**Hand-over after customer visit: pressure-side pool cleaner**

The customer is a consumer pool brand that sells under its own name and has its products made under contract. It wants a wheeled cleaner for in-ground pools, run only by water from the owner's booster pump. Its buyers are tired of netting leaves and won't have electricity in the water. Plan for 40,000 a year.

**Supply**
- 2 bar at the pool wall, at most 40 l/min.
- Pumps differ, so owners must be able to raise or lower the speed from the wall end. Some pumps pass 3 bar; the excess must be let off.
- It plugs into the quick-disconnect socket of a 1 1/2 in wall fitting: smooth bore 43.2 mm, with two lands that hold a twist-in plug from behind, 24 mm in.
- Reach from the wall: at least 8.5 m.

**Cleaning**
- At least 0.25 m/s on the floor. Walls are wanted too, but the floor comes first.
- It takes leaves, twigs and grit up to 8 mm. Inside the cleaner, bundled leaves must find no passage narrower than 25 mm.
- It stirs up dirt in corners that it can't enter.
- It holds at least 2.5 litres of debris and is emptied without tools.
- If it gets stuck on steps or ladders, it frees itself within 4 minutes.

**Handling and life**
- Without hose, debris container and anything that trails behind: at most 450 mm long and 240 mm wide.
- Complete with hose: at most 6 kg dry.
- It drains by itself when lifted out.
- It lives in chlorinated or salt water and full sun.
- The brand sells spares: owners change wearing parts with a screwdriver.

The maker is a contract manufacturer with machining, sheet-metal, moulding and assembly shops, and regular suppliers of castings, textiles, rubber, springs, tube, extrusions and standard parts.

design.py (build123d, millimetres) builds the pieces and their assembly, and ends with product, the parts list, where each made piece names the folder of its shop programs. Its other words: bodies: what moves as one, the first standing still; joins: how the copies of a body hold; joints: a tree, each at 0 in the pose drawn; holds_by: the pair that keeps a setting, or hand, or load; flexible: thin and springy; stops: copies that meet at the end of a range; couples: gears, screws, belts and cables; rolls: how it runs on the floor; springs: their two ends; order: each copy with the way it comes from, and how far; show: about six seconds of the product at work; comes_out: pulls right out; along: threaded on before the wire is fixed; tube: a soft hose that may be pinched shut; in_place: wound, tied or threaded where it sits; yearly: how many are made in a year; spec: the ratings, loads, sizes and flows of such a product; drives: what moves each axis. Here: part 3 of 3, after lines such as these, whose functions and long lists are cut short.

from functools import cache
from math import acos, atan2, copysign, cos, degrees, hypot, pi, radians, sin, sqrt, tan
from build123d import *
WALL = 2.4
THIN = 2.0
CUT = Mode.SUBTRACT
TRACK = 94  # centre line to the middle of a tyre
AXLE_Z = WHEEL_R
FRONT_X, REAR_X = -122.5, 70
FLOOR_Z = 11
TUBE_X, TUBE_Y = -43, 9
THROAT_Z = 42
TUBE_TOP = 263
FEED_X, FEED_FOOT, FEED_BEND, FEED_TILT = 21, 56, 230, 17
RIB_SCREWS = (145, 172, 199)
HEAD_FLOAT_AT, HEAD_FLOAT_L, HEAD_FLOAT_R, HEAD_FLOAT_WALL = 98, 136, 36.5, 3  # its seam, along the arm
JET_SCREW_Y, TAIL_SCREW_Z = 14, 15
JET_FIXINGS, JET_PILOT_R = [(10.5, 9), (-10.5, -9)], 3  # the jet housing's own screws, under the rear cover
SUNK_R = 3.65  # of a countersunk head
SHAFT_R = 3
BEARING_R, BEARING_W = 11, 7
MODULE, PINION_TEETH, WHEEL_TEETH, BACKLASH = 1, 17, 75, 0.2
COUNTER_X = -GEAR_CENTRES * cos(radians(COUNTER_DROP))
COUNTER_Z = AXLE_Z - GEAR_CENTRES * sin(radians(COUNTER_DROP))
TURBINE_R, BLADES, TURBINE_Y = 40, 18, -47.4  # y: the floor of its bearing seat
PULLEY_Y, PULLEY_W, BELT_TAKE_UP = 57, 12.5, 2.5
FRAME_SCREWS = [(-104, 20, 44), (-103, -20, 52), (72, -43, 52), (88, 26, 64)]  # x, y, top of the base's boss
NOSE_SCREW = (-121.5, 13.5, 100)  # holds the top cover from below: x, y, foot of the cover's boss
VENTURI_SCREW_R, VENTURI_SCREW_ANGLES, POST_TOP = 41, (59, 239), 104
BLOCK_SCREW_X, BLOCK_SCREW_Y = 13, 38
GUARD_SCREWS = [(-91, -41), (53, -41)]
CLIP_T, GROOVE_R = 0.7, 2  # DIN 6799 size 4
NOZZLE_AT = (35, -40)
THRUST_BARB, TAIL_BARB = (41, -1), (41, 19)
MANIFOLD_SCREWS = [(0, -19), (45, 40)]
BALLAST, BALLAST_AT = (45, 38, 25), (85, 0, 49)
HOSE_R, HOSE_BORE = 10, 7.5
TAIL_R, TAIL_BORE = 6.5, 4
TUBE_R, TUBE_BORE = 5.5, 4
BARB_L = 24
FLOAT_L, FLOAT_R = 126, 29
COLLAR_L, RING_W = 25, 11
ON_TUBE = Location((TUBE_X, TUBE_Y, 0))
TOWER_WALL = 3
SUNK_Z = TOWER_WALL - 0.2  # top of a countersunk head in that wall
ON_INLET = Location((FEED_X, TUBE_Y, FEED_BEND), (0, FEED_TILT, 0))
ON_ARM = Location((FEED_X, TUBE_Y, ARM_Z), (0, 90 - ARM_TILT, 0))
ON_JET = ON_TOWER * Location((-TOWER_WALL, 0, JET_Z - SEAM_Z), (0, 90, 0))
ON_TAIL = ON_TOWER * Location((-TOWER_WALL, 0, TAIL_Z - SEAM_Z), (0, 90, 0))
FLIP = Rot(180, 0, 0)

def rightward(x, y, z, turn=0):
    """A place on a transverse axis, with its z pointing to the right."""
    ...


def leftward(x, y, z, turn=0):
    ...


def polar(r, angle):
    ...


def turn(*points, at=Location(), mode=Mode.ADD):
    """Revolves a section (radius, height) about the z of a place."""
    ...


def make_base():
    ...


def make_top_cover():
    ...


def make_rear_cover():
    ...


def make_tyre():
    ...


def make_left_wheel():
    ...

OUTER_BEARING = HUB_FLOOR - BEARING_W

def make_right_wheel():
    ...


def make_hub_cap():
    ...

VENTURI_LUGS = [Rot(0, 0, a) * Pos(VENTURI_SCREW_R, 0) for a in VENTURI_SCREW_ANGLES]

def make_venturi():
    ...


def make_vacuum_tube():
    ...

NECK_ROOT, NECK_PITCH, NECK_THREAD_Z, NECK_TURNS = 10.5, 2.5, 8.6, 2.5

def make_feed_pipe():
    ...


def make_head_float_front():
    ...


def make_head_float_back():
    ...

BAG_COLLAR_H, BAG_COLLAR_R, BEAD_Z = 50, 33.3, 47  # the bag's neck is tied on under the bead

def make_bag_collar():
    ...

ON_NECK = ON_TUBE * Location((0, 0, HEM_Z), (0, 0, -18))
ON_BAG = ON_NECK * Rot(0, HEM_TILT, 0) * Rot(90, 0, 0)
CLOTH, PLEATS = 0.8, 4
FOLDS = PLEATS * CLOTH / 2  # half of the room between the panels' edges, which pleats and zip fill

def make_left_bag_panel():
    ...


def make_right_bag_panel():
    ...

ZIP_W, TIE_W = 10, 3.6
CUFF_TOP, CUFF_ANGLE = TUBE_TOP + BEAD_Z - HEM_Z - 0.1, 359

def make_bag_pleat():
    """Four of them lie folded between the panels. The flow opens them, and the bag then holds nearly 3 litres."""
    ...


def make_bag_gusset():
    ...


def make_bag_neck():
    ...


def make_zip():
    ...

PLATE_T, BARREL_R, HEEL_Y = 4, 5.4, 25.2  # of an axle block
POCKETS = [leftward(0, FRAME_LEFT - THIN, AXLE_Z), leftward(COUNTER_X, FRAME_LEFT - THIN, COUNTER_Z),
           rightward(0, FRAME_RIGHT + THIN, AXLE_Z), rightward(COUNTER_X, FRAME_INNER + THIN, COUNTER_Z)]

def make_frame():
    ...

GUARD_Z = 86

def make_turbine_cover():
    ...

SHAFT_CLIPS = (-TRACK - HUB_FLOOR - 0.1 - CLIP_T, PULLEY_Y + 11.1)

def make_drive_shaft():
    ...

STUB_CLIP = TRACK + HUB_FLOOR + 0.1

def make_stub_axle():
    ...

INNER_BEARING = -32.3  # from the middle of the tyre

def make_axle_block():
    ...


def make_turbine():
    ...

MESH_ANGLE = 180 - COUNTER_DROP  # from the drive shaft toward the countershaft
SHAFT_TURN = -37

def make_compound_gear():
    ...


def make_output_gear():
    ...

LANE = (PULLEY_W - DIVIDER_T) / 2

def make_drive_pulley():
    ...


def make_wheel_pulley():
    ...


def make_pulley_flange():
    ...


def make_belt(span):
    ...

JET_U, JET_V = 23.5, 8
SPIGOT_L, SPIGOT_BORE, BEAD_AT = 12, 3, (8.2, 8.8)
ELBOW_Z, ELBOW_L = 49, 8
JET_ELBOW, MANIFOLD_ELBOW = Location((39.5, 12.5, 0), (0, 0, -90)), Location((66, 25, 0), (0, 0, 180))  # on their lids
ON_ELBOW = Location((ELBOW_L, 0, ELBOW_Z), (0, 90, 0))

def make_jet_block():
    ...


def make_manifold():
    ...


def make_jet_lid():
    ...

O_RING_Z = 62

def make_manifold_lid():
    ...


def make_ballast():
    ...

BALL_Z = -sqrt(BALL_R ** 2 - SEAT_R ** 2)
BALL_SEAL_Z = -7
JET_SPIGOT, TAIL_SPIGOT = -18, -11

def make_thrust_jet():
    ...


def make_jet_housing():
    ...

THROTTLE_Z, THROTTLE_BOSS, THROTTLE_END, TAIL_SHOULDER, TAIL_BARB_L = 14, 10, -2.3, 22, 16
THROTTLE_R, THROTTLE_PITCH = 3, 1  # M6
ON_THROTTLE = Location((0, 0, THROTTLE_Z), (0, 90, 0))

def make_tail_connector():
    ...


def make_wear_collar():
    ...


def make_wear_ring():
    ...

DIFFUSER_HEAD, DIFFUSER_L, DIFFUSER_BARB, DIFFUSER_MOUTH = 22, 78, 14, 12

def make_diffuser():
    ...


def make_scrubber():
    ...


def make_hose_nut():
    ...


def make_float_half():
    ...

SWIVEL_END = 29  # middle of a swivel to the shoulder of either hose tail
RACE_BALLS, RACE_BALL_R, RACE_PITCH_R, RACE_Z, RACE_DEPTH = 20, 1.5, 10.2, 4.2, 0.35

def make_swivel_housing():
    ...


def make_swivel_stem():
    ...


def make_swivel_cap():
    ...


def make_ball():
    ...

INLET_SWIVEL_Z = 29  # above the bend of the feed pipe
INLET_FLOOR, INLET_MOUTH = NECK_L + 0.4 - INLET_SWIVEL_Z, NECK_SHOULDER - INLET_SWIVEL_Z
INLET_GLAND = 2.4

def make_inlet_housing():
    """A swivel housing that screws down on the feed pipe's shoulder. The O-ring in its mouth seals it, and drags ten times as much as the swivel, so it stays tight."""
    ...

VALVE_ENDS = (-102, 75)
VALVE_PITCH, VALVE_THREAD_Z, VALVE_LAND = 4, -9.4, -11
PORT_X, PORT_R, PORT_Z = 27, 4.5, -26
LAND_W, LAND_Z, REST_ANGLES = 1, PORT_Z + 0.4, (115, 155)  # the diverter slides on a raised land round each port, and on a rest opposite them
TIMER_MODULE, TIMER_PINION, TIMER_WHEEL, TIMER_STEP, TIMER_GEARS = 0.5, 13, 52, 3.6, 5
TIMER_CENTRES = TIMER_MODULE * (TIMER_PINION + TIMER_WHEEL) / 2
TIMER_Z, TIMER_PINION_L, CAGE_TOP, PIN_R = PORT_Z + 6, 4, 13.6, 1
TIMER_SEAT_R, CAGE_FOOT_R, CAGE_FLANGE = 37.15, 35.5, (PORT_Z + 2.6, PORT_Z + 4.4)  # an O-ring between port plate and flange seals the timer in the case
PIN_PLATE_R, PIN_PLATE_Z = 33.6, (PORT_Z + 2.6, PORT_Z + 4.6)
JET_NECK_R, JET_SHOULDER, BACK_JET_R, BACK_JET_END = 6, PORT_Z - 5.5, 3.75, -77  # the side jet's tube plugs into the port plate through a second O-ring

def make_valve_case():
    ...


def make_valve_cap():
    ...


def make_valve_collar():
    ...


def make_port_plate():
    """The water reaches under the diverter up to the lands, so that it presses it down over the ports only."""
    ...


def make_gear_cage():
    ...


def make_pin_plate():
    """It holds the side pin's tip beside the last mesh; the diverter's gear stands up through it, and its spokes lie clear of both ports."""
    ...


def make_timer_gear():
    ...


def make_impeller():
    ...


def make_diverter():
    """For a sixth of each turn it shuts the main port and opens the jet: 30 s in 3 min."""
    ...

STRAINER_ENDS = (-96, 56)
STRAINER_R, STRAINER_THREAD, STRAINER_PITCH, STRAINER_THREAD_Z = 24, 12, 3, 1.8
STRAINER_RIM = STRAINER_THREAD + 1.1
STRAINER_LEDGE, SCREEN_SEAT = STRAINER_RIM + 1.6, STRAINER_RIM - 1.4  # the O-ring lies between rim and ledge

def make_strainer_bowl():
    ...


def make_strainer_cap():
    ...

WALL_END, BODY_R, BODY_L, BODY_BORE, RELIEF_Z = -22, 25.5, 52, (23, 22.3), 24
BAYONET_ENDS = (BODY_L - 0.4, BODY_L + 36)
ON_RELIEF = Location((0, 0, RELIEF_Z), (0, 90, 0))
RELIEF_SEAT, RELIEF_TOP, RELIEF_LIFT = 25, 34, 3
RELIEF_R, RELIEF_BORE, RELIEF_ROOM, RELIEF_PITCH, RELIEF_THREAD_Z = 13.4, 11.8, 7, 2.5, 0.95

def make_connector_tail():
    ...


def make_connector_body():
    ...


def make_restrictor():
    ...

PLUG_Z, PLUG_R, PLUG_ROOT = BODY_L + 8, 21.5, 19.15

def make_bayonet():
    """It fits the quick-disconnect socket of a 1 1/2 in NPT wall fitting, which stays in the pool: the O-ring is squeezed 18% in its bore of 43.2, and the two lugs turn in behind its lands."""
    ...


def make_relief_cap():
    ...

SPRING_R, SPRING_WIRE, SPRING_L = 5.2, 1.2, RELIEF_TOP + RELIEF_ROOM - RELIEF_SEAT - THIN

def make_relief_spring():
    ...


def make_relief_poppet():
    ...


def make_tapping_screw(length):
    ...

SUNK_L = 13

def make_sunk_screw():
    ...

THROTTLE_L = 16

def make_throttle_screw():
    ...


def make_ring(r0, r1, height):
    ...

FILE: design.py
def make_e_clip():
    with BuildPart() as clip:
        with BuildSketch():
            Circle(4.5)
            Circle(GROOVE_R, mode=CUT)
            Polygon((0, -1.6), (5, -2.1), (5, 2.1), (0, 1.6), align=None, mode=CUT)
        extrude(amount=CLIP_T)
    return clip.part


RACE_R = 5.2  # top of the inner ring; the balls run in a groove below it


def make_outer_ring():
    with BuildPart() as ring:
        turn((RACE_R - 0.75, 2.05), (8.6, 2.05), (8.6, 0), (BEARING_R - 0.3, 0), (BEARING_R, 0.3), (BEARING_R, BEARING_W - 0.3), (BEARING_R - 0.3, BEARING_W), (8.6, BEARING_W), (8.6, BEARING_W - 2.05),
             (RACE_R - 0.75, BEARING_W - 2.05))
    return ring.part


def make_inner_ring():
    with BuildPart() as ring:
        turn((SHAFT_R, 0), (RACE_R, 0), (RACE_R, 2), (RACE_R - 0.8, 2), (RACE_R - 0.8, BEARING_W - 2), (RACE_R, BEARING_W - 2), (RACE_R, BEARING_W), (SHAFT_R, BEARING_W))
    return ring.part


def make_dowel(r, length):
    with BuildPart() as dowel:
        turn((0, 0), (0.8 * r, 0), (r, 0.2 * r), (r, length - 0.2 * r), (0.8 * r, length), (0, length))
    return dowel.part


def make_o_ring(bore, cord):
    with BuildPart() as ring:
        Torus((bore + cord) / 2, cord / 2)
    return ring.part


def make_hose_clip(r, width, band, ear):
    with BuildPart() as clip:
        with BuildSketch():
            Circle(r + band)
            with Locations((r + ear / 2, 0)):
                RectangleRounded(ear + band, ear, band / 2)
            Circle(r - 0.15, mode=CUT)
        extrude(amount=width)
    return clip.part


def make_screen():
    with BuildPart() as screen:
        turn((0, -58), (17, -58), (18.5, SCREEN_SEAT), (21.25, SCREEN_SEAT), (21.25, SCREEN_SEAT + 1.2), (17.8, SCREEN_SEAT + 1.2), (16.3, -57.2), (0, -57.2))
        with BuildSketch(Plane.XY.offset(-53)):
            with PolarLocations(17.5, 20):
                Rectangle(5, 1.6)
        extrude(amount=60, mode=CUT)
    return screen.part


def make_hose(route, r, bore):
    """A hose along its route: a point is passed in a curve, a (place, from, to) lies straight along the place's z."""
    edges, curve, way = [], [], None
    for item in route:
        if not isinstance(item[0], Location):
            curve.append(Vector(*item))
            continue
        start, end = ((item[0] * Pos(0, 0, z)).position for z in item[1:])
        heading = (end - start).normalized()
        if curve:
            edges.append(Edge.make_spline([*curve, start], [way, heading], scale=False))
        edges.append(Edge.make_line(start, end))
        curve, way = [end], heading
    path = Wire(edges)
    first, last = (Plane(path @ end, z_dir=path % end) for end in (0, 1))
    with BuildPart() as hose:
        walls = [face for size in (r, bore) for face in Shell.sweep(Wire.make_circle(size, first), path).faces()]
        ends = [Face(Wire.make_circle(r, end), [Wire.make_circle(bore, end)]) for end in (first, last)]
        add(Solid(Shell(walls + ends)), clean=False)
    return hose.part


# ---------------------------------------------------------------- the hoses as they lie

def lying(x, y, z, heading, rise, roll=0):
    """A place on a hose, with its z along it."""
    return Location((x, y, z), (0, 0, heading)) * Rot(0, 90 - rise, 0) * Rot(0, 0, roll)


def through_float(k):
    return ON_FLOATS[k], -FLOAT_L / 2 - 3, FLOAT_L / 2 + 3


def through_ring(k):
    return ON_RINGS[k], -COLLAR_L - 5, COLLAR_L + 5


VALVE_ROLL, CONNECTOR_ROLL = -140, -90
ON_VALVE = lying(319, -384, 56, -122, -10, VALVE_ROLL)
ON_STRAINER = lying(93, -305, 88, 83, 10)
ON_CONNECTOR = lying(217, -80, 178, 32, 19, CONNECTOR_ROLL)
ON_DIFFUSER = lying(289, 47, 98, 119, 11)
ON_SWIVELS = [lying(404, -30, 116, -38, -1), lying(380, -341, 115, -111, -4)]
# The floats only grip the hose: the owner cuts the leader to the pool's depth, and slides them up until they ride at the surface
ON_FLOATS = [lying(432, -417, 29, -84, 0), lying(266, -572, 29, 156, 0), lying(68, -235, 29, 65, 0), lying(420, -420, 87, -129, -13), lying(401, -437, 142, -138, -18),
             lying(188, -144, 106, 37, 15), lying(49, -245, 119, 68, 30), lying(338, -418, 152, -141, -12), lying(355, -449, 199, -139, -13)]
ON_RINGS = [lying(366, -32, 63, -18, 3), lying(387, -15, 19, 161, -4), lying(297, 22, 19, 155, 4), lying(302, 25, 56, -29, -6), lying(398, -81, 21, -63, -5), lying(393, -91, 64, 131, 15),
            lying(327, -11, 87, 126, 7)]
LEAD_HOSE = [(60, 9, 330), (84, 8, 336), (112, 5, 325), (160, -6, 280), (190, -24, 226), (215, -37, 174), (253, -52, 128), (301, -74, 97), (351, -108, 85), (390, -155, 87), (402, -216, 87)]
LEADER_HOSE = [(220, -514, 43), (159, -520, 51), (104, -487, 47), (62, -440, 38), (29, -386, 28), (10, -325, 20), (12, -261, 14), (34, -202, 11), (74, -152, 11), (125, -113, 12),
               (186, -94, 12), (249, -102, 12), (306, -132, 11), (353, -175, 13), (388, -229, 17), (409, -289, 23), through_float(0), (424, -541, 25), (384, -586, 24), through_float(1),
               (156, -506, 24), (112, -461, 19), (70, -413, 18), (41, -357, 24), through_float(2), (131, -129, 36), (171, -89, 54), (211, -51, 75), (253, -16, 95), (303, 10, 111)]
MIDDLE_HOSE = [(484, -120, 110), (500, -183, 107), (500, -248, 106), (487, -311, 105), through_float(3), (331, -506, 49), (271, -520, 28), (208, -507, 17), (153, -471, 12), (111, -421, 10.2),
               (87, -361, 17), (90, -297, 26), (111, -236, 40), (136, -177, 53), (174, -126, 69), (226, -93, 89), (287, -89, 111), (345, -112, 127), (391, -157, 137), (428, -211, 143),
               (456, -270, 150), (468, -333, 159), through_float(4), (301, -483, 84), (242, -484, 58), (183, -465, 43), (138, -420, 38), (114, -361, 40), (105, -298, 50), (111, -236, 67),
               through_float(5), (307, -115, 129), (363, -157, 128), (398, -218, 123)]
FEED_HOSE = [(329, -449, 111), (282, -490, 105), (225, -503, 80), (169, -492, 55), (120, -454, 40), (79, -405, 40), (48, -353, 55), through_float(6), (122, -153, 170), (179, -125, 180),
             (242, -121, 187), (305, -129, 188), (362, -158, 186), (410, -202, 184), (433, -261, 179), (423, -324, 172), through_float(7), (234, -480, 117), (178, -475, 90),
             (129, -444, 65), (97, -393, 47), (82, -333, 43), (83, -272, 58), (94, -214, 79), (118, -159, 99), (152, -109, 115), (189, -60, 128), (235, -21, 144), (294, -20, 162),
             (352, -37, 182), (404, -67, 198), (442, -117, 203), (467, -174, 205), (476, -236, 207), (464, -298, 208), (440, -356, 212), through_float(8), (259, -515, 152),
             (211, -521, 115), (158, -510, 86), (106, -480, 69)]
WALL_HOSE = [(130, -157, 130)]
SWEEP_HOSE = [(194, 5, 106), (222, 2, 93), (249, -5, 80), (278, -12, 70), (308, -16, 63), through_ring(0), (411, -45, 63), (426, -45, 54), (434, -41, 40), (429, -32, 26), through_ring(1),
              through_ring(2), (257, 42, 27), (253, 47, 42), (261, 46, 56), through_ring(3), (351, -8, 43), (369, -30, 32), through_ring(4), (419, -121, 22), (422, -127, 35),
              (420, -123, 49), through_ring(5), through_ring(6)]

ON_SWIVELS = [ON_INLET * Pos(0, 0, INLET_SWIVEL_Z), *ON_SWIVELS]
GRIP = BARB_L + 3
# Each length of hose: the shoulder where it starts, its route, the shoulder where it ends
LENGTHS = [(ON_SWIVELS[0] * Pos(0, 0, SWIVEL_END), LEAD_HOSE, ON_VALVE * Pos(0, 0, VALVE_ENDS[0])),
           (ON_VALVE * Pos(0, 0, VALVE_ENDS[1]), LEADER_HOSE, ON_SWIVELS[1] * Pos(0, 0, -SWIVEL_END)),
           (ON_SWIVELS[1] * Pos(0, 0, SWIVEL_END), MIDDLE_HOSE, ON_SWIVELS[2] * Pos(0, 0, -SWIVEL_END)),
           (ON_SWIVELS[2] * Pos(0, 0, SWIVEL_END), FEED_HOSE, ON_STRAINER * Pos(0, 0, STRAINER_ENDS[0])),
           (ON_STRAINER * Pos(0, 0, STRAINER_ENDS[1]), WALL_HOSE, ON_CONNECTOR * Pos(0, 0, WALL_END))]
ON_NUTS = [place for start, _, end in LENGTHS for place in (start * Pos(0, 0, 2), end * FLIP * Pos(0, 0, 2))]
BLACK_NUTS = (0, 3, 4, 5, 6)
SPIGOTS = [ON_TUBE * MANIFOLD_ELBOW * ON_ELBOW, ON_TUBE * Rot(0, 0, 180) * JET_ELBOW * ON_ELBOW, Location((*THRUST_BARB, THROAT_Z)), ON_JET * Pos(0, 0, JET_SPIGOT) * FLIP,
           Location((*TAIL_BARB, THROAT_Z)), ON_TAIL * Pos(0, 0, TAIL_SPIGOT) * FLIP]
TUBE_ROUTES = [[(x, y, ELBOW_Z) for x, y in ((-11, 36.5), (-33.5, 49), (-46.5, 52), (-62, 49), (-77, 36))], [(42, -1, 95), (57, -1, 137)], [(43, 17.5, 84), (62, 9, 108)]]


def make_feed_hose(k):
    start, route, end = LENGTHS[k]
    return make_hose([(start, 0, GRIP), *route, (end, -GRIP, 0)], HOSE_R, HOSE_BORE)


def make_sweep_hose():
    return make_hose([(ON_TAIL, TAIL_SHOULDER, TAIL_SHOULDER + TAIL_BARB_L + 2), *SWEEP_HOSE, (ON_DIFFUSER, -26, 0)], TAIL_R, TAIL_BORE)


def make_inner_tube(k):
    return make_hose([(SPIGOTS[2 * k], 0.5, SPIGOT_L + 0.5), *TUBE_ROUTES[k], (SPIGOTS[2 * k + 1], SPIGOT_L + 0.5, 0.5)], TUBE_R, TUBE_BORE)


# ---------------------------------------------------------------- assembly

HERE = Location((0, 0, 0))
ON_LEFT = leftward(0, -TRACK, AXLE_Z, -SHAFT_TURN)
ON_RIGHT = [rightward(x, TRACK, AXLE_Z) for x in (FRONT_X, REAR_X)]
ON_SHAFT = rightward(0, 0, AXLE_Z, SHAFT_TURN)
ON_TURBINE = rightward(0, TURBINE_Y, AXLE_Z, MESH_ANGLE)
ON_COUNTER = rightward(COUNTER_X, 0, COUNTER_Z, MESH_ANGLE + 180)
ON_BEARINGS = [*POCKETS, ON_TURBINE, ON_TURBINE * Pos(0, 0, BEARING_W), *(wheel * Pos(0, 0, z) for wheel in ON_RIGHT for z in (INNER_BEARING, OUTER_BEARING))]
ON_FLOAT_SEAM = ON_ARM * Pos(0, 0, HEAD_FLOAT_AT)
ON_TIMERS = [ON_VALVE * Location((-TIMER_CENTRES * (k % 2 == 0), 0, TIMER_Z + k * TIMER_STEP), (0, 0, 180 * (k % 2))) for k in range(TIMER_GEARS + 1)]
ON_POPPET = ON_CONNECTOR * ON_RELIEF * Pos(0, 0, RELIEF_SEAT)
ON_RELIEF_CAP = ON_CONNECTOR * ON_RELIEF * Pos(0, 0, RELIEF_TOP)
THROTTLE_OPEN = 4
BLOCK_SCREWS = [Location((x + way * BLOCK_SCREW_X, BLOCK_SCREW_Y, AXLE_Z + PLATE_T / 2)) for x in (FRONT_X, REAR_X) for way in (-1, 1)]

ON_SCREWS = [*(Location((x, y, THROAT_Z)) for x, y in MANIFOLD_SCREWS), *(Location((x, y, z + THIN)) for x, y, z in FRAME_SCREWS), *(place * Pos(0, 0, 0.8) for place in BLOCK_SCREWS),
             *(ON_TAIL * Pos(way * TAIL_SCREW_Z, 0, TOWER_WALL) for way in (-1, 1)), *(ON_JET * Pos(0, way * JET_SCREW_Y, TOWER_WALL + THIN) for way in (-1, 1)),
             *(ON_TUBE * lug * Pos(0, 0, POST_TOP + THIN) for lug in VENTURI_LUGS), Location(NOSE_SCREW) * Pos(0, 0, -THIN) * FLIP]
ON_SHORT_SCREWS = [*(Location((x, y, GUARD_Z + THIN)) for x, y in GUARD_SCREWS), *(leftward(0, TUBE_Y - WALL, z) for z in RIB_SCREWS)]

if __name__ == "__main__":
    right_wheel, wheel_pulley, tyre, hub_cap, flange = make_right_wheel(), make_wheel_pulley(), make_tyre(), make_hub_cap(), make_pulley_flange()
    axle_block, stub_axle, timer_gear, float_half, hose_nut = make_axle_block(), make_stub_axle(), make_timer_gear(), make_float_half(), make_hose_nut()
    swivel_housing, swivel_stem, swivel_cap = make_swivel_housing(), make_swivel_stem(), make_swivel_cap()
    wear_collar, wear_ring = make_wear_collar(), make_wear_ring()
    outer_ring, inner_ring, e_clip = make_outer_ring(), make_inner_ring(), make_e_clip()
    screw, short_screw, washer = make_tapping_screw(13), make_tapping_screw(9.5), make_ring(2.15, 4.5, 0.8)
    tube_clip, ball, pleat, sunk_screw = make_hose_clip(TUBE_R, 5, 0.6, 3), make_ball(), make_bag_pleat(), make_sunk_screw()
    assembly = Compound(children=[
        HERE * make_base(),  # Base-1
        HERE * make_top_cover(),  # Top cover-1
        HERE * make_rear_cover(),  # Rear cover-1
        HERE * make_frame(),  # Frame-1
        HERE * make_turbine_cover(),  # Turbine cover-1
        Location(BALLAST_AT) * make_ballast(),  # Ballast-1
        ON_TUBE * make_manifold(),  # Manifold-1
        ON_TUBE * make_manifold_lid(),  # Manifold lid-1
        ON_TUBE * Rot(0, 0, 180) * make_jet_block(),  # Jet block-1
        ON_TUBE * Rot(0, 0, 180) * make_jet_lid(),  # Jet lid-1
        ON_TUBE * make_venturi(),  # Venturi-1
        ON_TUBE * make_vacuum_tube(),  # Vacuum tube-1
        HERE * make_feed_pipe(),  # Feed pipe-1
        Location((FEED_X, TUBE_Y, O_RING_Z + 1)) * make_o_ring(15, 2),  # Feed O-ring-1
        ON_FLOAT_SEAM * FLIP * make_head_float_front(),  # Head float front-1
        ON_FLOAT_SEAM * make_head_float_back(),  # Head float back-1
        ON_TUBE * Pos(0, 0, TUBE_TOP) * make_bag_collar(),  # Bag collar-1
        ON_NECK * make_bag_neck(),  # Bag neck-1
        ON_NECK * Pos(0, 0, CUFF_TOP - TIE_W - 0.2) * make_hose_clip(BAG_COLLAR_R + CLOTH, TIE_W, 1, 5),  # Bag tie-1
        ON_BAG * Pos(0, 0, FOLDS) * make_left_bag_panel(),  # Left bag panel-1
        ON_BAG * Pos(0, 0, -FOLDS) * make_right_bag_panel(),  # Right bag panel-1
        *[ON_BAG * Pos(0, 0, k * CLOTH - FOLDS) * pleat for k in range(PLEATS)],  # Bag pleat
        ON_BAG * Rot(90, 0, 0) * make_bag_gusset(),  # Bag gusset-1
        ON_BAG * make_zip(),  # Zip-1
        ON_SHAFT * make_drive_shaft(),  # Drive shaft-1
        ON_TURBINE * make_turbine(),  # Turbine-1
        ON_COUNTER * make_compound_gear(),  # Compound gear-1
        ON_COUNTER * Pos(0, 0, -69.5) * make_dowel(SHAFT_R, 45),  # Countershaft-1
        ON_SHAFT * make_output_gear(),  # Output gear-1
        ON_SHAFT * Pos(0, 0, PULLEY_Y) * make_drive_pulley(),  # Drive pulley-1
        *[place * wheel_pulley for place in ON_RIGHT],  # Wheel pulley
        rightward(0, PULLEY_Y, AXLE_Z) * flange,  # Pulley flange-1
        leftward(0, PULLEY_Y + PULLEY_W, AXLE_Z) * flange,  # Pulley flange-2
        rightward(0, PULLEY_Y + LANE / 2, AXLE_Z) * make_belt(FRONT_X),  # Long belt-1
        rightward(0, PULLEY_Y + PULLEY_W - LANE / 2, AXLE_Z) * make_belt(REAR_X),  # Short belt-1
        *[Location((x, 0, AXLE_Z)) * axle_block for x in (FRONT_X, REAR_X)],  # Axle block
        *[rightward(x, 0, AXLE_Z) * stub_axle for x in (FRONT_X, REAR_X)],  # Stub axle
        ON_LEFT * make_left_wheel(),  # Left wheel-1
        *[place * right_wheel for place in ON_RIGHT],  # Right wheel
        *[place * tyre for place in (*ON_RIGHT, ON_LEFT)],  # Tyre
        *[place * hub_cap for place in (*ON_RIGHT, ON_LEFT)],  # Hub cap
        *[place * outer_ring for place in ON_BEARINGS],  # Bearing outer ring
        *[place * inner_ring for place in ON_BEARINGS],  # Bearing inner ring
        *[rightward(0, y, AXLE_Z, -90) * e_clip for y in SHAFT_CLIPS],  # E-clip
        *[rightward(x, STUB_CLIP, AXLE_Z, 90) * e_clip for x in (FRONT_X, REAR_X)],  # E-clip
        *[place * screw for place in ON_SCREWS],  # Screw
        *[place * short_screw for place in ON_SHORT_SCREWS],  # Short screw
        *[ON_JET * Pos(*spot, SUNK_Z) * sunk_screw for spot in JET_FIXINGS],  # Countersunk screw
        *[place * washer for place in BLOCK_SCREWS],  # Washer
        ON_JET * Pos(0, 0, BALL_Z) * make_thrust_jet(),  # Thrust jet-1
        ON_JET * Pos(0, 0, BALL_SEAL_Z) * make_o_ring(14, 2),  # Jet O-ring-1
        ON_JET * make_jet_housing(),  # Jet housing-1
        ON_TAIL * make_tail_connector(),  # Tail connector-1
        ON_TAIL * ON_THROTTLE * Pos(0, 0, THROTTLE_L + THROTTLE_OPEN + THROTTLE_END) * make_throttle_screw(),  # Throttle screw-1
        HERE * make_inner_tube(0),  # Vacuum jet tube-1
        HERE * make_inner_tube(1),  # Thrust tube-1
        HERE * make_inner_tube(2),  # Tail tube-1
        *[place * Location((0, 0, 2), (0, 0, ear)) * tube_clip for place, ear in zip(SPIGOTS, (180, 180, -90, 90, 90, 90))],  # Tube clip
        HERE * make_sweep_hose(),  # Sweep hose-1
        ON_TAIL * Location((0, 0, TAIL_SHOULDER + 2), (0, 0, 110)) * make_hose_clip(TAIL_R, 7, 2.2, 8),  # Tail clamp-1
        *[place * side * Pos(0, 0, 2.2) * wear_collar for place in ON_RINGS for side in (FLIP, HERE)],  # Wear collar
        *[place * wear_ring for place in ON_RINGS],  # Wear ring
        ON_DIFFUSER * make_diffuser(),  # Diffuser-1
        ON_DIFFUSER * Pos(0, 0, DIFFUSER_HEAD + 2) * make_scrubber(),  # Scrubber-1
        ON_SWIVELS[0] * make_inlet_housing(),  # Inlet housing-1
        ON_SWIVELS[0] * Pos(0, 0, INLET_MOUTH + INLET_GLAND / 2) * make_o_ring(21, 1.5),  # Inlet O-ring-1
        *[place * swivel_housing for place in ON_SWIVELS[1:]],  # Swivel housing
        *[place * swivel_stem for place in ON_SWIVELS],  # Swivel stem
        *[place * Pos(*polar(RACE_PITCH_R, 360 * k / RACE_BALLS), RACE_Z) * ball for place in ON_SWIVELS for k in range(RACE_BALLS)],  # Ball
        *[place * swivel_cap for place in ON_SWIVELS],  # Swivel cap
        HERE * make_feed_hose(0),  # Lead hose-1
        HERE * make_feed_hose(1),  # Leader hose-1
        HERE * make_feed_hose(2),  # Middle hose-1
        HERE * make_feed_hose(3),  # Feed hose-1
        HERE * make_feed_hose(4),  # Wall hose-1
        *[ON_NUTS[k] * hose_nut for k in BLACK_NUTS],  # Black hose nut
        *[place * hose_nut for k, place in enumerate(ON_NUTS) if k not in BLACK_NUTS],  # Blue hose nut
        *[place * side * float_half for place in ON_FLOATS for side in (FLIP, HERE)],  # Hose float half
        ON_VALVE * make_valve_case(),  # Valve case-1
        ON_VALVE * make_valve_cap(),  # Valve cap-1
        ON_VALVE * make_valve_collar(),  # Valve collar-1
        ON_VALVE * Pos(0, 0, -2.4) * make_o_ring(79, 2),  # Valve O-ring-1
        ON_VALVE * make_port_plate(),  # Port plate-1
        ON_VALVE * make_gear_cage(),  # Gear cage-1
        ON_VALVE * make_pin_plate(),  # Pin plate-1
        ON_VALVE * Pos(0, 0, (PORT_Z + CAGE_FLANGE[0]) / 2) * make_o_ring(71, 2),  # Timer O-ring-1
        ON_VALVE * Pos(PORT_X, 0, JET_SHOULDER + 0.8) * make_o_ring(12, 1.5),  # Port O-ring-1
        ON_VALVE * Pos(0, 0, CAGE_TOP - 45) * make_dowel(PIN_R, 45),  # Centre pin-1
        ON_VALVE * Pos(-TIMER_CENTRES, 0, PIN_PLATE_Z[0]) * make_dowel(PIN_R, 36),  # Side pin-1
        ON_VALVE * Pos(0, 0, LAND_Z) * make_diverter(),  # Diverter-1
        *[place * timer_gear for place in ON_TIMERS[:-1]],  # Timer gear
        ON_TIMERS[-1] * make_impeller(),  # Impeller-1
        ON_STRAINER * make_strainer_bowl(),  # Strainer bowl-1
        ON_STRAINER * make_strainer_cap(),  # Strainer cap-1
        ON_STRAINER * make_screen(),  # Strainer screen-1
        ON_STRAINER * Pos(0, 0, (STRAINER_RIM + STRAINER_LEDGE) / 2) * make_o_ring(42, 2),  # Strainer O-ring-1
        ON_CONNECTOR * make_connector_tail(),  # Connector tail-1
        ON_CONNECTOR * make_connector_body(),  # Connector body-1
        ON_CONNECTOR * Pos(0, 0, BAYONET_ENDS[0]) * make_restrictor(),  # Restrictor disc-1
        ON_CONNECTOR * make_bayonet(),  # Bayonet plug-1
        ON_CONNECTOR * Pos(0, 0, PLUG_Z + 8.55) * make_o_ring(38, 3),  # Plug O-ring-1
        ON_POPPET * make_relief_poppet(),  # Relief poppet-1
        ON_POPPET * Pos(0, 0, THIN) * make_relief_spring(),  # Relief spring-1
        ON_RELIEF_CAP * make_relief_cap(),  # Relief cap-1
    ])


def copies(name, *numbers):
    return [f"{name}-{k}" for k in numbers]


def spot(place, x=0, y=0, z=0):
    return [round(v, 3) for v in (place * Pos(x, y, z)).position]


def way(place, x=0, y=0, z=1):
    return [round(v, 6) for v in (place * Pos(x, y, z)).position - place.position]


def made(name, material, finish, **more):
    return {name: {"folder": name.lower().replace(" ", "_"), "material": material, "finish": finish, **more}}


def bought(name, what, finish, **more):
    return {name: {"bought": what, "finish": finish, **more}}


THROTTLE_THREAD = {"male": False, "d": 2 * THROTTLE_R, "pitch": THROTTLE_PITCH, "from": spot(ON_THROTTLE, z=THROTTLE_BOSS), "to": spot(ON_THROTTLE, z=THROTTLE_END)}


def put(names, direction=None, travel=0):
    step = {"put": [names] if isinstance(names, str) else names}
    return {**step, "from": direction, "travel": travel} if direction else step


def screwed(name, place, travel, pitch):
    return {**put(name, way(place), travel), "lead": pitch, "at": spot(place)}


def along(names, hose):
    return {**put(names), "along": hose}


def laid(name):
    """A hose is bent into place and pushed on its tails"""
    return {**put(name), "in_place": "threaded"}


def group(name, *steps):
    return {"group": name, "steps": list(steps)}


def clip(number, *path):
    """An E-clip goes sideways into its groove."""
    return {"put": [f"E-clip-{number}"], "path": list(path)}


def soft_hose(name, r, bore, cut):
    return bought(name, f"soft PVC hose {2 * bore:g} x {2 * r:g}, cut to {cut}", BLACK, material=SOFT_PVC, flexible=True, tube=2 * r, grams=round(pi * (r * r - bore * bore) * cut * 1.25e-3))


def hinge(name, on, place, **more):
    return {"name": name, "type": "hinge", "on": on, "moves": name, "at": spot(place), "axis": way(place), **more}


def bearing(k):
    return [f"Bearing outer ring-{k}", f"Bearing inner ring-{k}"]


GREY, BLACK, WHITE, BLUE, SLATE, PALE = "#8b8d90 plastic", "#232327 plastic", "#e9e9e6 plastic", "#261c9c plastic", "#5d7092 plastic", "#a3a8b3 plastic"
POM, STEEL = "acetal (POM)", "stainless steel"
SOFT_PVC = "TPE"
HOSE_CUTS, SWEEP_CUT = (690, 2370, 2730, 3080, 210), 1040  # 9.5 m with the fittings between them
UP, DOWN, LEFT, RIGHT, BACK = [0, 0, 1], [0, 0, -1], [0, -1, 0], [0, 1, 0], [1, 0, 0]
LIMP = {"limp": True, "range": [-180, 180]}
HOSES = ["Lead hose-1", "Leader hose-1", "Middle hose-1", "Feed hose-1", "Wall hose-1"]
HOSE_TAILS = ["Swivel stem-1", "Valve case-1", "Valve cap-1", "Swivel housing-1", "Swivel stem-2", "Swivel housing-2", "Swivel stem-3", "Strainer bowl-1", "Strainer cap-1", "Connector tail-1"]
NUTS = [f"Black hose nut-{sum(j <= k for j in BLACK_NUTS)}" if k in BLACK_NUTS else f"Blue hose nut-{k + 1 - sum(j <= k for j in BLACK_NUTS)}" for k in range(10)]
FLOATS_ON = {1: (0, 1, 2), 2: (3, 4, 5), 3: (6, 7, 8)}  # the floats that each length of hose carries
HALVES = [copies("Hose float half", 2 * k + 1, 2 * k + 2) for k in range(len(ON_FLOATS))]
BALLS = [copies("Ball", *range(k * RACE_BALLS + 1, (k + 1) * RACE_BALLS + 1)) for k in range(len(ON_SWIVELS))]
BAG_LAYERS = ["Right bag panel-1", *copies("Bag pleat", *range(1, PLEATS + 1)), "Left bag panel-1"]
TUBES = ["Vacuum jet tube-1", "Thrust tube-1", "Tail tube-1"]
TUBE_ENDS = ["Manifold lid-1", "Jet lid-1", "Manifold lid-1", "Jet housing-1", "Manifold lid-1", "Tail connector-1"]
TRAIN = ["diverter", *(f"timer gear {k + 1}" for k in range(TIMER_GEARS)), "impeller"]
TRAIN_GEARS = ["Diverter-1", *copies("Timer gear", *range(1, TIMER_GEARS + 1)), "Impeller-1"]


def hose_length(k):
    return [HOSES[k], NUTS[2 * k], NUTS[2 * k + 1], *(half for j in FLOATS_ON.get(k, ()) for half in HALVES[j])]


def hose_steps(k):
    """Floats and nuts go on a length of hose, which is then pushed on its tail."""
    floats = FLOATS_ON.get(k, ())
    return [laid(HOSES[k]), along(NUTS[2 * k], HOSES[k]),
            *(step for j in floats for step in (group(f"float {j + 1}", put(HALVES[j][0]), put(HALVES[j][1], way(ON_FLOATS[j]), 20)), along(f"@float {j + 1}", HOSES[k]))),
            along(NUTS[2 * k + 1], HOSES[k])]


def swivel_steps(k):
    return [put(part, way(ON_SWIVELS[k]), travel) for part, travel in ((f"Swivel stem-{k + 1}", 25), (BALLS[k][::2], 60), (BALLS[k][1::2], 60), (f"Swivel cap-{k + 1}", 60))]


def right_wheel_steps(k):
    return [group(f"right wheel {k}", put(f"Right wheel-{k}"), {**put(f"Tyre-{k}"), "in_place": "opened"}, put(bearing(2 * k + 6), RIGHT, 20), put(f"Wheel pulley-{k}", LEFT, 20),
                  put(bearing(2 * k + 5), LEFT, 20)),
            put(f"@right wheel {k}", RIGHT, 55), clip(k + 2, [0, 0, 8], [0, 15, 0]), put(f"Hub cap-{k}", RIGHT, 15)]


product = {
    "name": "Pressure-side swimming pool cleaner robot",
    "yearly": 40000,
    "pieces": {
        **made("Top cover", "PC", BLUE), **made("Rear cover", "PC", BLUE),
        **made("Base", "ASA", GREY), **made("Frame", "ABS", WHITE), **made("Turbine cover", "ABS", WHITE), **made("Ballast", "stainless steel 316", STEEL),
        **made("Manifold", "ASA", WHITE), **made("Manifold lid", "ASA", WHITE), **made("Jet block", "ASA", WHITE), **made("Jet lid", "ASA", WHITE),
        **made("Venturi", "ASA", GREY), **made("Vacuum tube", "ASA", GREY),
        **made("Feed pipe", "ASA", BLACK),
        **made("Head float front", "HDPE", BLACK), **made("Head float back", "HDPE", BLACK),
        **made("Bag collar", "ASA", BLACK), **made("Left bag panel", "fabric", "#2b2b2f fabric"), **made("Right bag panel", "fabric", "#2b2b2f fabric"),
        **made("Bag gusset", "fabric", "#2b2b2f fabric"), **made("Bag pleat", "fabric", "#2b2b2f fabric"), **made("Bag neck", "fabric", "#2b2b2f fabric"),
        **bought("Zip", "coil zip no. 5, closed end, polyester, 250 long", BLACK, material="PET", grams=6), **bought("Bag tie", "cable tie 3.6 x 300, acetal", BLACK, material=POM, flexible=True, grams=1),
        **made("Drive shaft", "stainless steel 316", STEEL), **made("Stub axle", "stainless steel 316", STEEL), **bought("Countershaft", "ISO2338 6x45", STEEL, material="stainless steel 316"),
        **made("Turbine", POM, BLACK), **made("Compound gear", POM, BLACK), **made("Output gear", POM, BLACK),
        **made("Drive pulley", POM, WHITE), **made("Wheel pulley", POM, GREY), **made("Pulley flange", POM, WHITE), **made("Axle block", POM, WHITE),
        **bought("Long belt", "toothed belt T5, 5 mm pitch, 77 teeth, 5 wide, polyurethane with aramid cord", "#c9b98a rubber", material="TPU", flexible=True, grams=4),
        **bought("Short belt", "toothed belt T5, 5 mm pitch, 56 teeth, 5 wide, polyurethane with aramid cord", "#c9b98a rubber", material="TPU", flexible=True, grams=3),
        **made("Left wheel", "ASA", GREY), **made("Right wheel", "ASA", GREY), **made("Tyre", "TPU", "#303033 rubber"), **made("Hub cap", "ASA", GREY),
        **bought("Bearing outer ring", "ball bearing 636, 6 x 22 x 7, acetal races, stainless balls", WHITE, material=POM, grams=3),
        **bought("Bearing inner ring", "ball bearing 636, 6 x 22 x 7, acetal races, stainless balls", "#2f55c8 plastic", material=POM, grams=1),
        **bought("E-clip", "DIN6799 4", STEEL, material="stainless steel 316"), **bought("Washer", "ISO7089 M4", STEEL, material="stainless steel 316"),
        **bought("Screw", "TAPPING 3.5x13", STEEL, material="stainless steel 316"), **bought("Short screw", "TAPPING 3.5x9.5", STEEL, material="stainless steel 316"),
        **bought("Countersunk screw", "countersunk tapping screw ISO 7050 3.5 x 13", STEEL, material="stainless steel 316",
                 threads=[{"male": True, "d": 3.5, "pitch": -1.3, "from": [0, 0, 1.75 - SUNK_R], "to": [0, 0, -SUNK_L]}]),
        **bought("Throttle screw", "ISO4762 M6x16", STEEL, material="stainless steel 316"),  # with a nylon patch (DIN 267-28) that keeps its setting and seals it
        **made("Thrust jet", POM, BLACK), **made("Jet housing", POM, WHITE), **made("Tail connector", POM, BLACK, threads=[THROTTLE_THREAD]),
        **{f"{name} O-ring": {"bought": f"ORING {size}", "finish": "black rubber", "material": "rubber EPDM"} for name, size in (
            ("Feed", "15x2"), ("Jet", "14x2"), ("Inlet", "21x1.5"), ("Valve", "79x2"), ("Timer", "71x2"), ("Port", "12x1.5"), ("Strainer", "42x2"), ("Plug", "38x3"))},
        **{name[:-2]: {"bought": "soft PVC tube 8 x 11, cut to length", "finish": "clear", "material": SOFT_PVC, "flexible": True, "tube": 2 * TUBE_R} for name in TUBES},
        **bought("Tube clip", "stepless ear clamp 11 mm, 5 x 0.6", STEEL, material="stainless steel 316", grams=1), **bought("Tail clamp", "snap hose clamp 13 mm, acetal", "#4a4d52 plastic", material=POM, grams=2),
        **soft_hose("Sweep hose", TAIL_R, TAIL_BORE, SWEEP_CUT),
        **{name: hose for copy, cut in zip(HOSES, HOSE_CUTS) for name, hose in soft_hose(copy[:-2], HOSE_R, HOSE_BORE, cut).items()},
        **made("Wear collar", "TPU", PALE), **made("Wear ring", "TPU", "#343f78 plastic"), **made("Diffuser", "PP", "#5568b0 plastic"), **made("Scrubber", "foam", "#28282a foam"),
        **made("Inlet housing", POM, "#5b606a plastic"),
        **made("Swivel housing", POM, BLACK), **made("Swivel stem", POM, BLACK), **made("Swivel cap", POM, BLACK),
        **bought("Ball", "BALL 3", STEEL, material="stainless steel 316"),
        **made("Black hose nut", POM, BLACK, folder="hose_nut"), **made("Blue hose nut", POM, SLATE, folder="hose_nut"), **made("Hose float half", "HDPE", "#323237 plastic"),
        **made("Valve case", "ASA", BLACK), **made("Valve cap", "ASA", BLACK),
        **made("Valve collar", POM, BLACK),
        **made("Port plate", POM, WHITE), **made("Gear cage", POM, WHITE), **made("Pin plate", POM, WHITE), **made("Diverter", POM, BLACK), **made("Timer gear", POM, WHITE), **made("Impeller", POM, BLACK),
        **bought("Centre pin", "knurled pin 2 x 45, knurl 3 long at one end", STEEL, material="stainless steel 316"),  # both bite in the gear cage, and are drawn plain
        **bought("Side pin", "knurled pin 2 x 36, knurl 8 long at one end", STEEL, material="stainless steel 316"),
        **made("Strainer bowl", "copolyester", "clear"),
        **made("Strainer cap", POM, SLATE),
        **bought("Strainer screen", "mesh basket 36 x 70, 300 micron", "#c4bfae plastic", material="PP", grams=6),
        **made("Connector tail", "ASA", BLACK), **made("Connector body", "ASA", PALE),
        **made("Restrictor disc", "PP", "#2f55c8 plastic", folder="restrictor"), **made("Bayonet plug", "ASA", BLACK, folder="bayonet"),
        **made("Relief poppet", POM, BLACK), **made("Relief spring", "stainless steel 316", STEEL), **made("Relief cap", POM, "#737a88 plastic")},
    "bodies": {
        "cleaner": ["Base-1"],
        "drive shaft": ["Drive shaft-1", "Output gear-1", "Drive pulley-1", *copies("Pulley flange", 1, 2), "Left wheel-1", "Tyre-3", "Hub cap-3", *copies("E-clip", 1, 2), *copies("Bearing inner ring", 1, 3, 5, 6)],
        "countershaft": ["Compound gear-1", "Countershaft-1", *copies("Bearing inner ring", 2, 4)],
        "turbine": ["Turbine-1", *copies("Bearing outer ring", 5, 6)],
        **{name: [f"{part}-{k}" for part in ("Right wheel", "Wheel pulley", "Tyre", "Hub cap")] + copies("Bearing outer ring", 2 * k + 5, 2 * k + 6)
           for k, name in ((1, "front wheel"), (2, "rear wheel"))},
        "thrust jet": ["Thrust jet-1"],
        "tail throttle": ["Throttle screw-1"],
        "inlet swivel": ["Swivel stem-1", *hose_length(0), *hose_length(1), "Valve case-1", "Valve cap-1", "Valve O-ring-1", "Port plate-1", "Gear cage-1", "Pin plate-1", "Timer O-ring-1",
                         "Port O-ring-1", "Centre pin-1", "Side pin-1", "Swivel housing-1", *BALLS[1], "Swivel cap-2"],
        "valve collar": ["Valve collar-1"],
        "first swivel": ["Swivel stem-2", *hose_length(2), "Swivel housing-2", *BALLS[2], "Swivel cap-3"],
        "second swivel": ["Swivel stem-3", *hose_length(3), *hose_length(4), "Strainer bowl-1", "Strainer cap-1", "Strainer screen-1", "Strainer O-ring-1", "Connector tail-1", "Connector body-1",
                          "Restrictor disc-1", "Bayonet plug-1", "Plug O-ring-1", "Relief spring-1"],
        "relief cap": ["Relief cap-1"],
        "relief valve": ["Relief poppet-1"],
        **{name: [gear] for name, gear in zip(TRAIN, TRAIN_GEARS)}},
    "joins": [
        ["Manifold lid-1", "Manifold-1", "weld"], ["Jet lid-1", "Jet block-1", "weld"], ["Jet block-1", "Base-1", "glue"], ["Vacuum tube-1", "Venturi-1", "glue"],
        ["Head float back-1", "Head float front-1", "weld"], ["Head float front-1", "Feed pipe-1", "snap"], ["Bag collar-1", "Vacuum tube-1", "snap"],
        *([a, b, "sew"] for a, b in zip(BAG_LAYERS, BAG_LAYERS[1:])), *([part, panel, "sew"] for part in ("Zip-1", "Bag gusset-1") for panel in (BAG_LAYERS[0], BAG_LAYERS[-1])),
        ["Bag neck-1", "Bag gusset-1", "sew"], ["Bag tie-1", "Bag neck-1", "clamp"], ["Bag neck-1", "Bag collar-1", "clamp"],
        ["Countershaft-1", "Compound gear-1", "press"], *([f"Bearing outer ring-{k}", "Frame-1", "press"] for k in (1, 2, 3, 4)), *([f"Bearing outer ring-{k}", "Turbine-1", "press"] for k in (5, 6)),
        *([f"Pulley flange-{k}", "Drive pulley-1", "weld"] for k in (1, 2)), ["Tyre-3", "Left wheel-1", "press"], ["Hub cap-3", "Left wheel-1", "snap"],
        *(join for k in (1, 2) for join in (
            [f"Axle block-{k}", f"Stub axle-{k}", "overmould"], [f"Wheel pulley-{k}", f"Right wheel-{k}", "press"],
            [f"Bearing outer ring-{2 * k + 5}", f"Wheel pulley-{k}", "press"], [f"Bearing outer ring-{2 * k + 6}", f"Right wheel-{k}", "press"],
            [f"Tyre-{k}", f"Right wheel-{k}", "press"], [f"Hub cap-{k}", f"Right wheel-{k}", "snap"])),
        *(join for k, end in enumerate(TUBE_ENDS) for join in ([TUBES[k // 2], end, "press"], [f"Tube clip-{k + 1}", TUBES[k // 2], "clamp"])),
        ["Sweep hose-1", "Tail connector-1", "press"], ["Tail clamp-1", "Sweep hose-1", "clamp"], ["Diffuser-1", "Sweep hose-1", "press"], ["Scrubber-1", "Diffuser-1", "press"],
        *([name, "Sweep hose-1", "press"] for name in copies("Wear collar", *range(1, 2 * len(ON_RINGS) + 1))),
        *(join for k, end in enumerate(HOSE_TAILS) for join in ([HOSES[k // 2], end, "press"], [NUTS[k], HOSES[k // 2], "press"])),
        *(join for k, floats in FLOATS_ON.items() for j in floats for join in ([*HALVES[j], "weld"], [HALVES[j][0], HOSES[k], "press"])),
        ["Swivel cap-1", "Inlet housing-1", "weld"], ["Swivel cap-2", "Swivel housing-1", "weld"], ["Swivel cap-3", "Swivel housing-2", "weld"],
        ["Inlet O-ring-1", "Feed pipe-1", "press"], ["Inlet O-ring-1", "Inlet housing-1", "press"], ["Valve O-ring-1", "Valve cap-1", "press"], ["Valve O-ring-1", "Valve case-1", "press"],
        ["Centre pin-1", "Gear cage-1", "press"], ["Side pin-1", "Gear cage-1", "press"], ["Pin plate-1", "Gear cage-1", "weld"], ["Port plate-1", "Gear cage-1", "weld"],
        ["Connector tail-1", "Connector body-1", "glue"], ["Bayonet plug-1", "Connector body-1", "glue"], ["Restrictor disc-1", "Bayonet plug-1", "press"]],
    "joints": [
        hinge("drive shaft", "cleaner", ON_SHAFT), hinge("countershaft", "cleaner", ON_COUNTER * Pos(0, 0, -47)), hinge("turbine", "cleaner", ON_TURBINE),
        hinge("front wheel", "cleaner", ON_RIGHT[0]), hinge("rear wheel", "cleaner", ON_RIGHT[1]),
        {**hinge("thrust jet", "cleaner", ON_JET * Pos(0, 0, BALL_Z)), "type": "ball", "range": [-30, 30], "holds_by": ["Jet O-ring-1", "Thrust jet-1"]},
        {**hinge("tail throttle", "cleaner", ON_TAIL * ON_THROTTLE), "type": "screw", "pitch": THROTTLE_PITCH, "range": [-360 * THROTTLE_OPEN, 0]},
        hinge("inlet swivel", "cleaner", ON_SWIVELS[0], **LIMP), hinge("first swivel", "inlet swivel", ON_SWIVELS[1], **LIMP), hinge("second swivel", "first swivel", ON_SWIVELS[2], **LIMP),
        {**hinge("valve collar", "inlet swivel", ON_VALVE * Pos(0, 0, VALVE_THREAD_Z / 2)), "type": "screw", "pitch": VALVE_PITCH, "range": [0, 720], "comes_out": True},
        {**hinge("relief cap", "second swivel", ON_RELIEF_CAP), "type": "screw", "pitch": RELIEF_PITCH, "range": [0, 720], "comes_out": True},
        {**hinge("relief valve", "second swivel", ON_POPPET), "type": "slide", "range": [0, RELIEF_LIFT], "holds_by": "load"},
        *(hinge(name, "inlet swivel", place) for name, place in zip(TRAIN, [ON_VALVE * Pos(0, 0, PORT_Z + 2), *ON_TIMERS]))],
    "stops": [{"joint": "relief valve", "at": 0, "between": ["Relief poppet-1", "Connector body-1"]}, {"joint": "relief valve", "at": RELIEF_LIFT, "between": ["Relief poppet-1", "Relief cap-1"]}],
    "springs": [{"copy": "Relief spring-1", "from": ["relief valve", spot(ON_POPPET, z=THIN)], "to": ["relief cap", spot(ON_POPPET, z=THIN + SPRING_L)]}],
    "couples": [
        {"follows": "countershaft", "drive": "drive shaft", "ratio": -WHEEL_TEETH / PINION_TEETH, "between": ["Compound gear-1", "Output gear-1"]},
        {"follows": "turbine", "drive": "countershaft", "ratio": -WHEEL_TEETH / PINION_TEETH, "between": ["Turbine-1", "Compound gear-1"]},
        {"follows": "front wheel", "drive": "drive shaft", "between": ["Wheel pulley-1", "Drive pulley-1"], "belt": "Long belt-1"},
        {"follows": "rear wheel", "drive": "drive shaft", "between": ["Wheel pulley-2", "Drive pulley-1"], "belt": "Short belt-1"},
        *({"follows": TRAIN[k + 1], "drive": TRAIN[k], "ratio": -TIMER_WHEEL / TIMER_PINION, "between": [TRAIN_GEARS[k + 1], TRAIN_GEARS[k]]} for k in range(TIMER_GEARS + 1))],
    # There are no electrics. With 2.2 bar at the wall 31 to 35 l/min flow, and restrictor disc and tail screw set the manifold between 0.55 and 0.95 bar. At 0.75 bar
    # the three vacuum jets take 8 l/min (1.6 N) and draw 85 through the throat, the turbine nozzle takes 9, the thrust jet 8 (1.5 N), the tail up to 8, and the swivels weep 4.
    # Through 19.5:1 the turbine gives 1 N m at stall and, less the churning of its screened vanes, 0.5 N m at 30 rpm.
    # The valve's impeller turns its diverter once in 3 min through 4096:1; the whole flow then leaves by the side jet, and pulls with about 6 N.
    "drives": [{"joint": "drive shaft", "by": ["Turbine cover-1", "Turbine-1"], "rated": 0.5, "peak": 1, "speed": 180},
               {"joint": "diverter", "by": ["Gear cage-1", "Impeller-1"], "rated": 0.1, "peak": 0.2, "speed": 2}],
    "rolls": {"along": [-1, 0, 0], "wheels": [["drive shaft", "Tyre-3"], ["front wheel", "Tyre-1"], ["rear wheel", "Tyre-2"]], "driven_by": "drive shaft"},
    "order": [
        put("Base-1"), put("Ballast-1", UP, 135),
        group("manifold", put("Manifold-1"), put("Manifold lid-1", UP, 10), put("Feed O-ring-1", UP, 15)), put("@manifold", UP, 170), put(copies("Screw", 1, 2), UP, 140),
        group("front jets", put("Jet block-1"), put("Jet lid-1", UP, 10)), put("@front jets", UP, 170),
        laid(TUBES[0]), along(copies("Tube clip", 1, 2), TUBES[0]),
        {"put": ["Tail connector-1"], "path": [way(ON_TAIL, -2.9, 0, 0), way(ON_TAIL, 0, 0, -45), [0, 0, 90]]}, put(copies("Screw", 11, 12), way(ON_TAIL), 20), put("Throttle screw-1", way(ON_TAIL * ON_THROTTLE), 12),
        group("drive unit", put("Frame-1"), put(bearing(1) + bearing(2), LEFT, 15), put(bearing(3), RIGHT, 15), put(bearing(4), RIGHT, 90),
              put("Compound gear-1", UP, 80), put("Countershaft-1", LEFT, 55),
              group("turbine", put("Turbine-1"), put(bearing(5), RIGHT, 20), put(bearing(6), RIGHT, 15), put("Output gear-1", LEFT, 15)),
              {"put": ["@turbine"], "path": [[3, 0, 1], [0, 0, 80]]}, put("Drive shaft-1", RIGHT, 170),
              group("drive pulley", put("Drive pulley-1"), put("Pulley flange-1", LEFT, 10), put("Pulley flange-2", RIGHT, 10)), put("@drive pulley", RIGHT, 25), clip(2, [0, 0, -8], [0, 10, 0]),
              *(step for k in (1, 2) for step in (group(f"axle {k}", put(f"Stub axle-{k}"), put(f"Axle block-{k}", LEFT, 45)), put(f"@axle {k}", UP, 30))),
              # the belts are looped over the drive pulley and the bare axles; the wheels slide into them, and the blocks are then drawn out and screwed down
              {**put(["Long belt-1", "Short belt-1"]), "in_place": "wound"}, *right_wheel_steps(1), *right_wheel_steps(2),
              put(copies("Washer", 1, 2, 3, 4), UP, 20), put(copies("Screw", 7, 8, 9, 10), UP, 30),
              group("left wheel", put("Left wheel-1"), {**put("Tyre-3"), "in_place": "opened"}), put("@left wheel", LEFT, 40), clip(1, [0, 0, -8], [0, -15, 0]), put("Hub cap-3", LEFT, 15),
              put("Turbine cover-1", UP, 60), put(copies("Short screw", 1, 2), UP, 60)),
        put("@drive unit", UP, 190), put(copies("Screw", 3, 4, 5, 6), UP, 130),
        group("thrust jet", put("Jet housing-1"), put("Jet O-ring-1", way(ON_JET), 15), put("Thrust jet-1", way(ON_JET), 15)),

        {"put": ["@thrust jet"], "path": [way(ON_JET, 0, 0, -24), [0, 0, 60]]}, put(copies("Countersunk screw", 1, 2), way(ON_JET), 20),
        laid(TUBES[1]), along(copies("Tube clip", 3, 4), TUBES[1]), laid(TUBES[2]), along(copies("Tube clip", 5, 6), TUBES[2]),
        group("tubes", put("Vacuum tube-1"), put("Venturi-1", DOWN, 15), put("Feed pipe-1", LEFT, 20), put(copies("Short screw", 3, 4, 5), LEFT, 50)),
        put("@tubes", UP, 150), put(copies("Screw", 15, 16), UP, 175),
        put("Top cover-1", UP, 190), put("Screw-17", DOWN, 90), put("Rear cover-1", BACK, 110), put(copies("Screw", 13, 14), way(ON_JET), 25),
        group("head float", put("Head float front-1"), put("Head float back-1", way(ON_ARM), 10)), put("@head float", way(ON_ARM), 100),
        put("Inlet O-ring-1", way(ON_INLET), 15), group("inlet swivel", put("Inlet housing-1"), *swivel_steps(0)), screwed("@inlet swivel", ON_INLET, 14, NECK_PITCH),
        group("bag", put("Bag collar-1"),
              group("cloth", put(BAG_LAYERS[0]), *(put(name, way(ON_BAG), 40) for name in ("Zip-1", *BAG_LAYERS[1:])),
                    group("floor", put("Bag gusset-1"), put("Bag neck-1", UP, 10)), put("@floor", DOWN, 40)),
              along("@cloth", "Bag collar-1"), {**put("Bag tie-1"), "in_place": "tied"}), put("@bag", UP, 75),
        laid("Sweep hose-1"), along("Tail clamp-1", "Sweep hose-1"),
        *(along(name, "Sweep hose-1") for k in range(1, len(ON_RINGS) + 1) for name in (f"Wear collar-{2 * k - 1}", f"Wear ring-{k}", f"Wear collar-{2 * k}")),
        put("Diffuser-1", way(ON_DIFFUSER), 30), put("Scrubber-1", way(ON_DIFFUSER), 60),
        *hose_steps(0),
        group("back-up valve", put("Valve case-1"), put("Port O-ring-1", way(ON_VALVE), 35),
              group("timer", put("Gear cage-1"), put(["Centre pin-1", "Side pin-1"], way(ON_VALVE, z=-1), 50),
                    *(put(part, way(ON_VALVE, z=-1), 45) for part in [*TRAIN_GEARS[:0:-1], "Pin plate-1", "Diverter-1", "Timer O-ring-1", "Port plate-1"])),
              put("@timer", way(ON_VALVE), 40), group("valve cap", put("Valve cap-1"), put("Valve O-ring-1", way(ON_VALVE, z=-1), 10)), put("@valve cap", way(ON_VALVE), 25),
              screwed("Valve collar-1", ON_VALVE, 115, VALVE_PITCH)),
        put("@back-up valve", way(ON_VALVE), 30), *hose_steps(1),
        group("first swivel", put("Swivel housing-1"), *swivel_steps(1)), put("@first swivel", way(ON_SWIVELS[1]), 30), *hose_steps(2),
        group("second swivel", put("Swivel housing-2"), *swivel_steps(2)), put("@second swivel", way(ON_SWIVELS[2]), 30), *hose_steps(3),
        group("strainer", put("Strainer bowl-1"), put("Strainer screen-1", way(ON_STRAINER), 75), put("Strainer O-ring-1", way(ON_STRAINER), 10), screwed("Strainer cap-1", ON_STRAINER, 16, STRAINER_PITCH)),
        {"put": ["@strainer"], "path": [way(ON_STRAINER, z=BARB_L + 2), [20, 0, 20], [0, 0, 180]]}, *hose_steps(4),
        group("wall connector", put("Connector body-1"), put("Connector tail-1", way(ON_CONNECTOR, z=-1), 15), put("Bayonet plug-1", way(ON_CONNECTOR), 15), put("Restrictor disc-1", way(ON_CONNECTOR), 45),
              put("Plug O-ring-1", way(ON_CONNECTOR), 25), put("Relief poppet-1", way(ON_POPPET), 25), put("Relief spring-1", way(ON_POPPET), 25), screwed("Relief cap-1", ON_RELIEF_CAP, 10, RELIEF_PITCH)),
        put("@wall connector", way(ON_CONNECTOR), 30)],
    "show": [{"move": {"thrust jet.tilt": 20, "tail throttle": -720}, "seconds": 1}, {"move": {"drive shaft": -360, "diverter": 180}, "seconds": 4, "steady": True},
             {"move": {"thrust jet.tilt": 0, "tail throttle": 0}, "seconds": 1}],
    "spec": {"grams": 5300,
             "flows": [*({"of": "water", "bar": 2, "in": spot(ON_CONNECTOR, z=BAYONET_ENDS[1] - 3), "out": out, "bore": bore} for out, bore in (
                 ([*NOZZLE_AT, THROAT_Z + 16], 3), ([TUBE_X + JET_U, TUBE_Y, THROAT_Z + 6], 2), (spot(ON_JET, z=BALL_Z + 18), 3), (spot(ON_DIFFUSER, z=DIFFUSER_L - 4), 3))),
                       {"of": "water", "in": spot(ON_TUBE, z=FLOOR_Z + 3), "out": spot(ON_TUBE, z=TUBE_TOP + BAG_COLLAR_H - 5), "bore": 34}]},
}
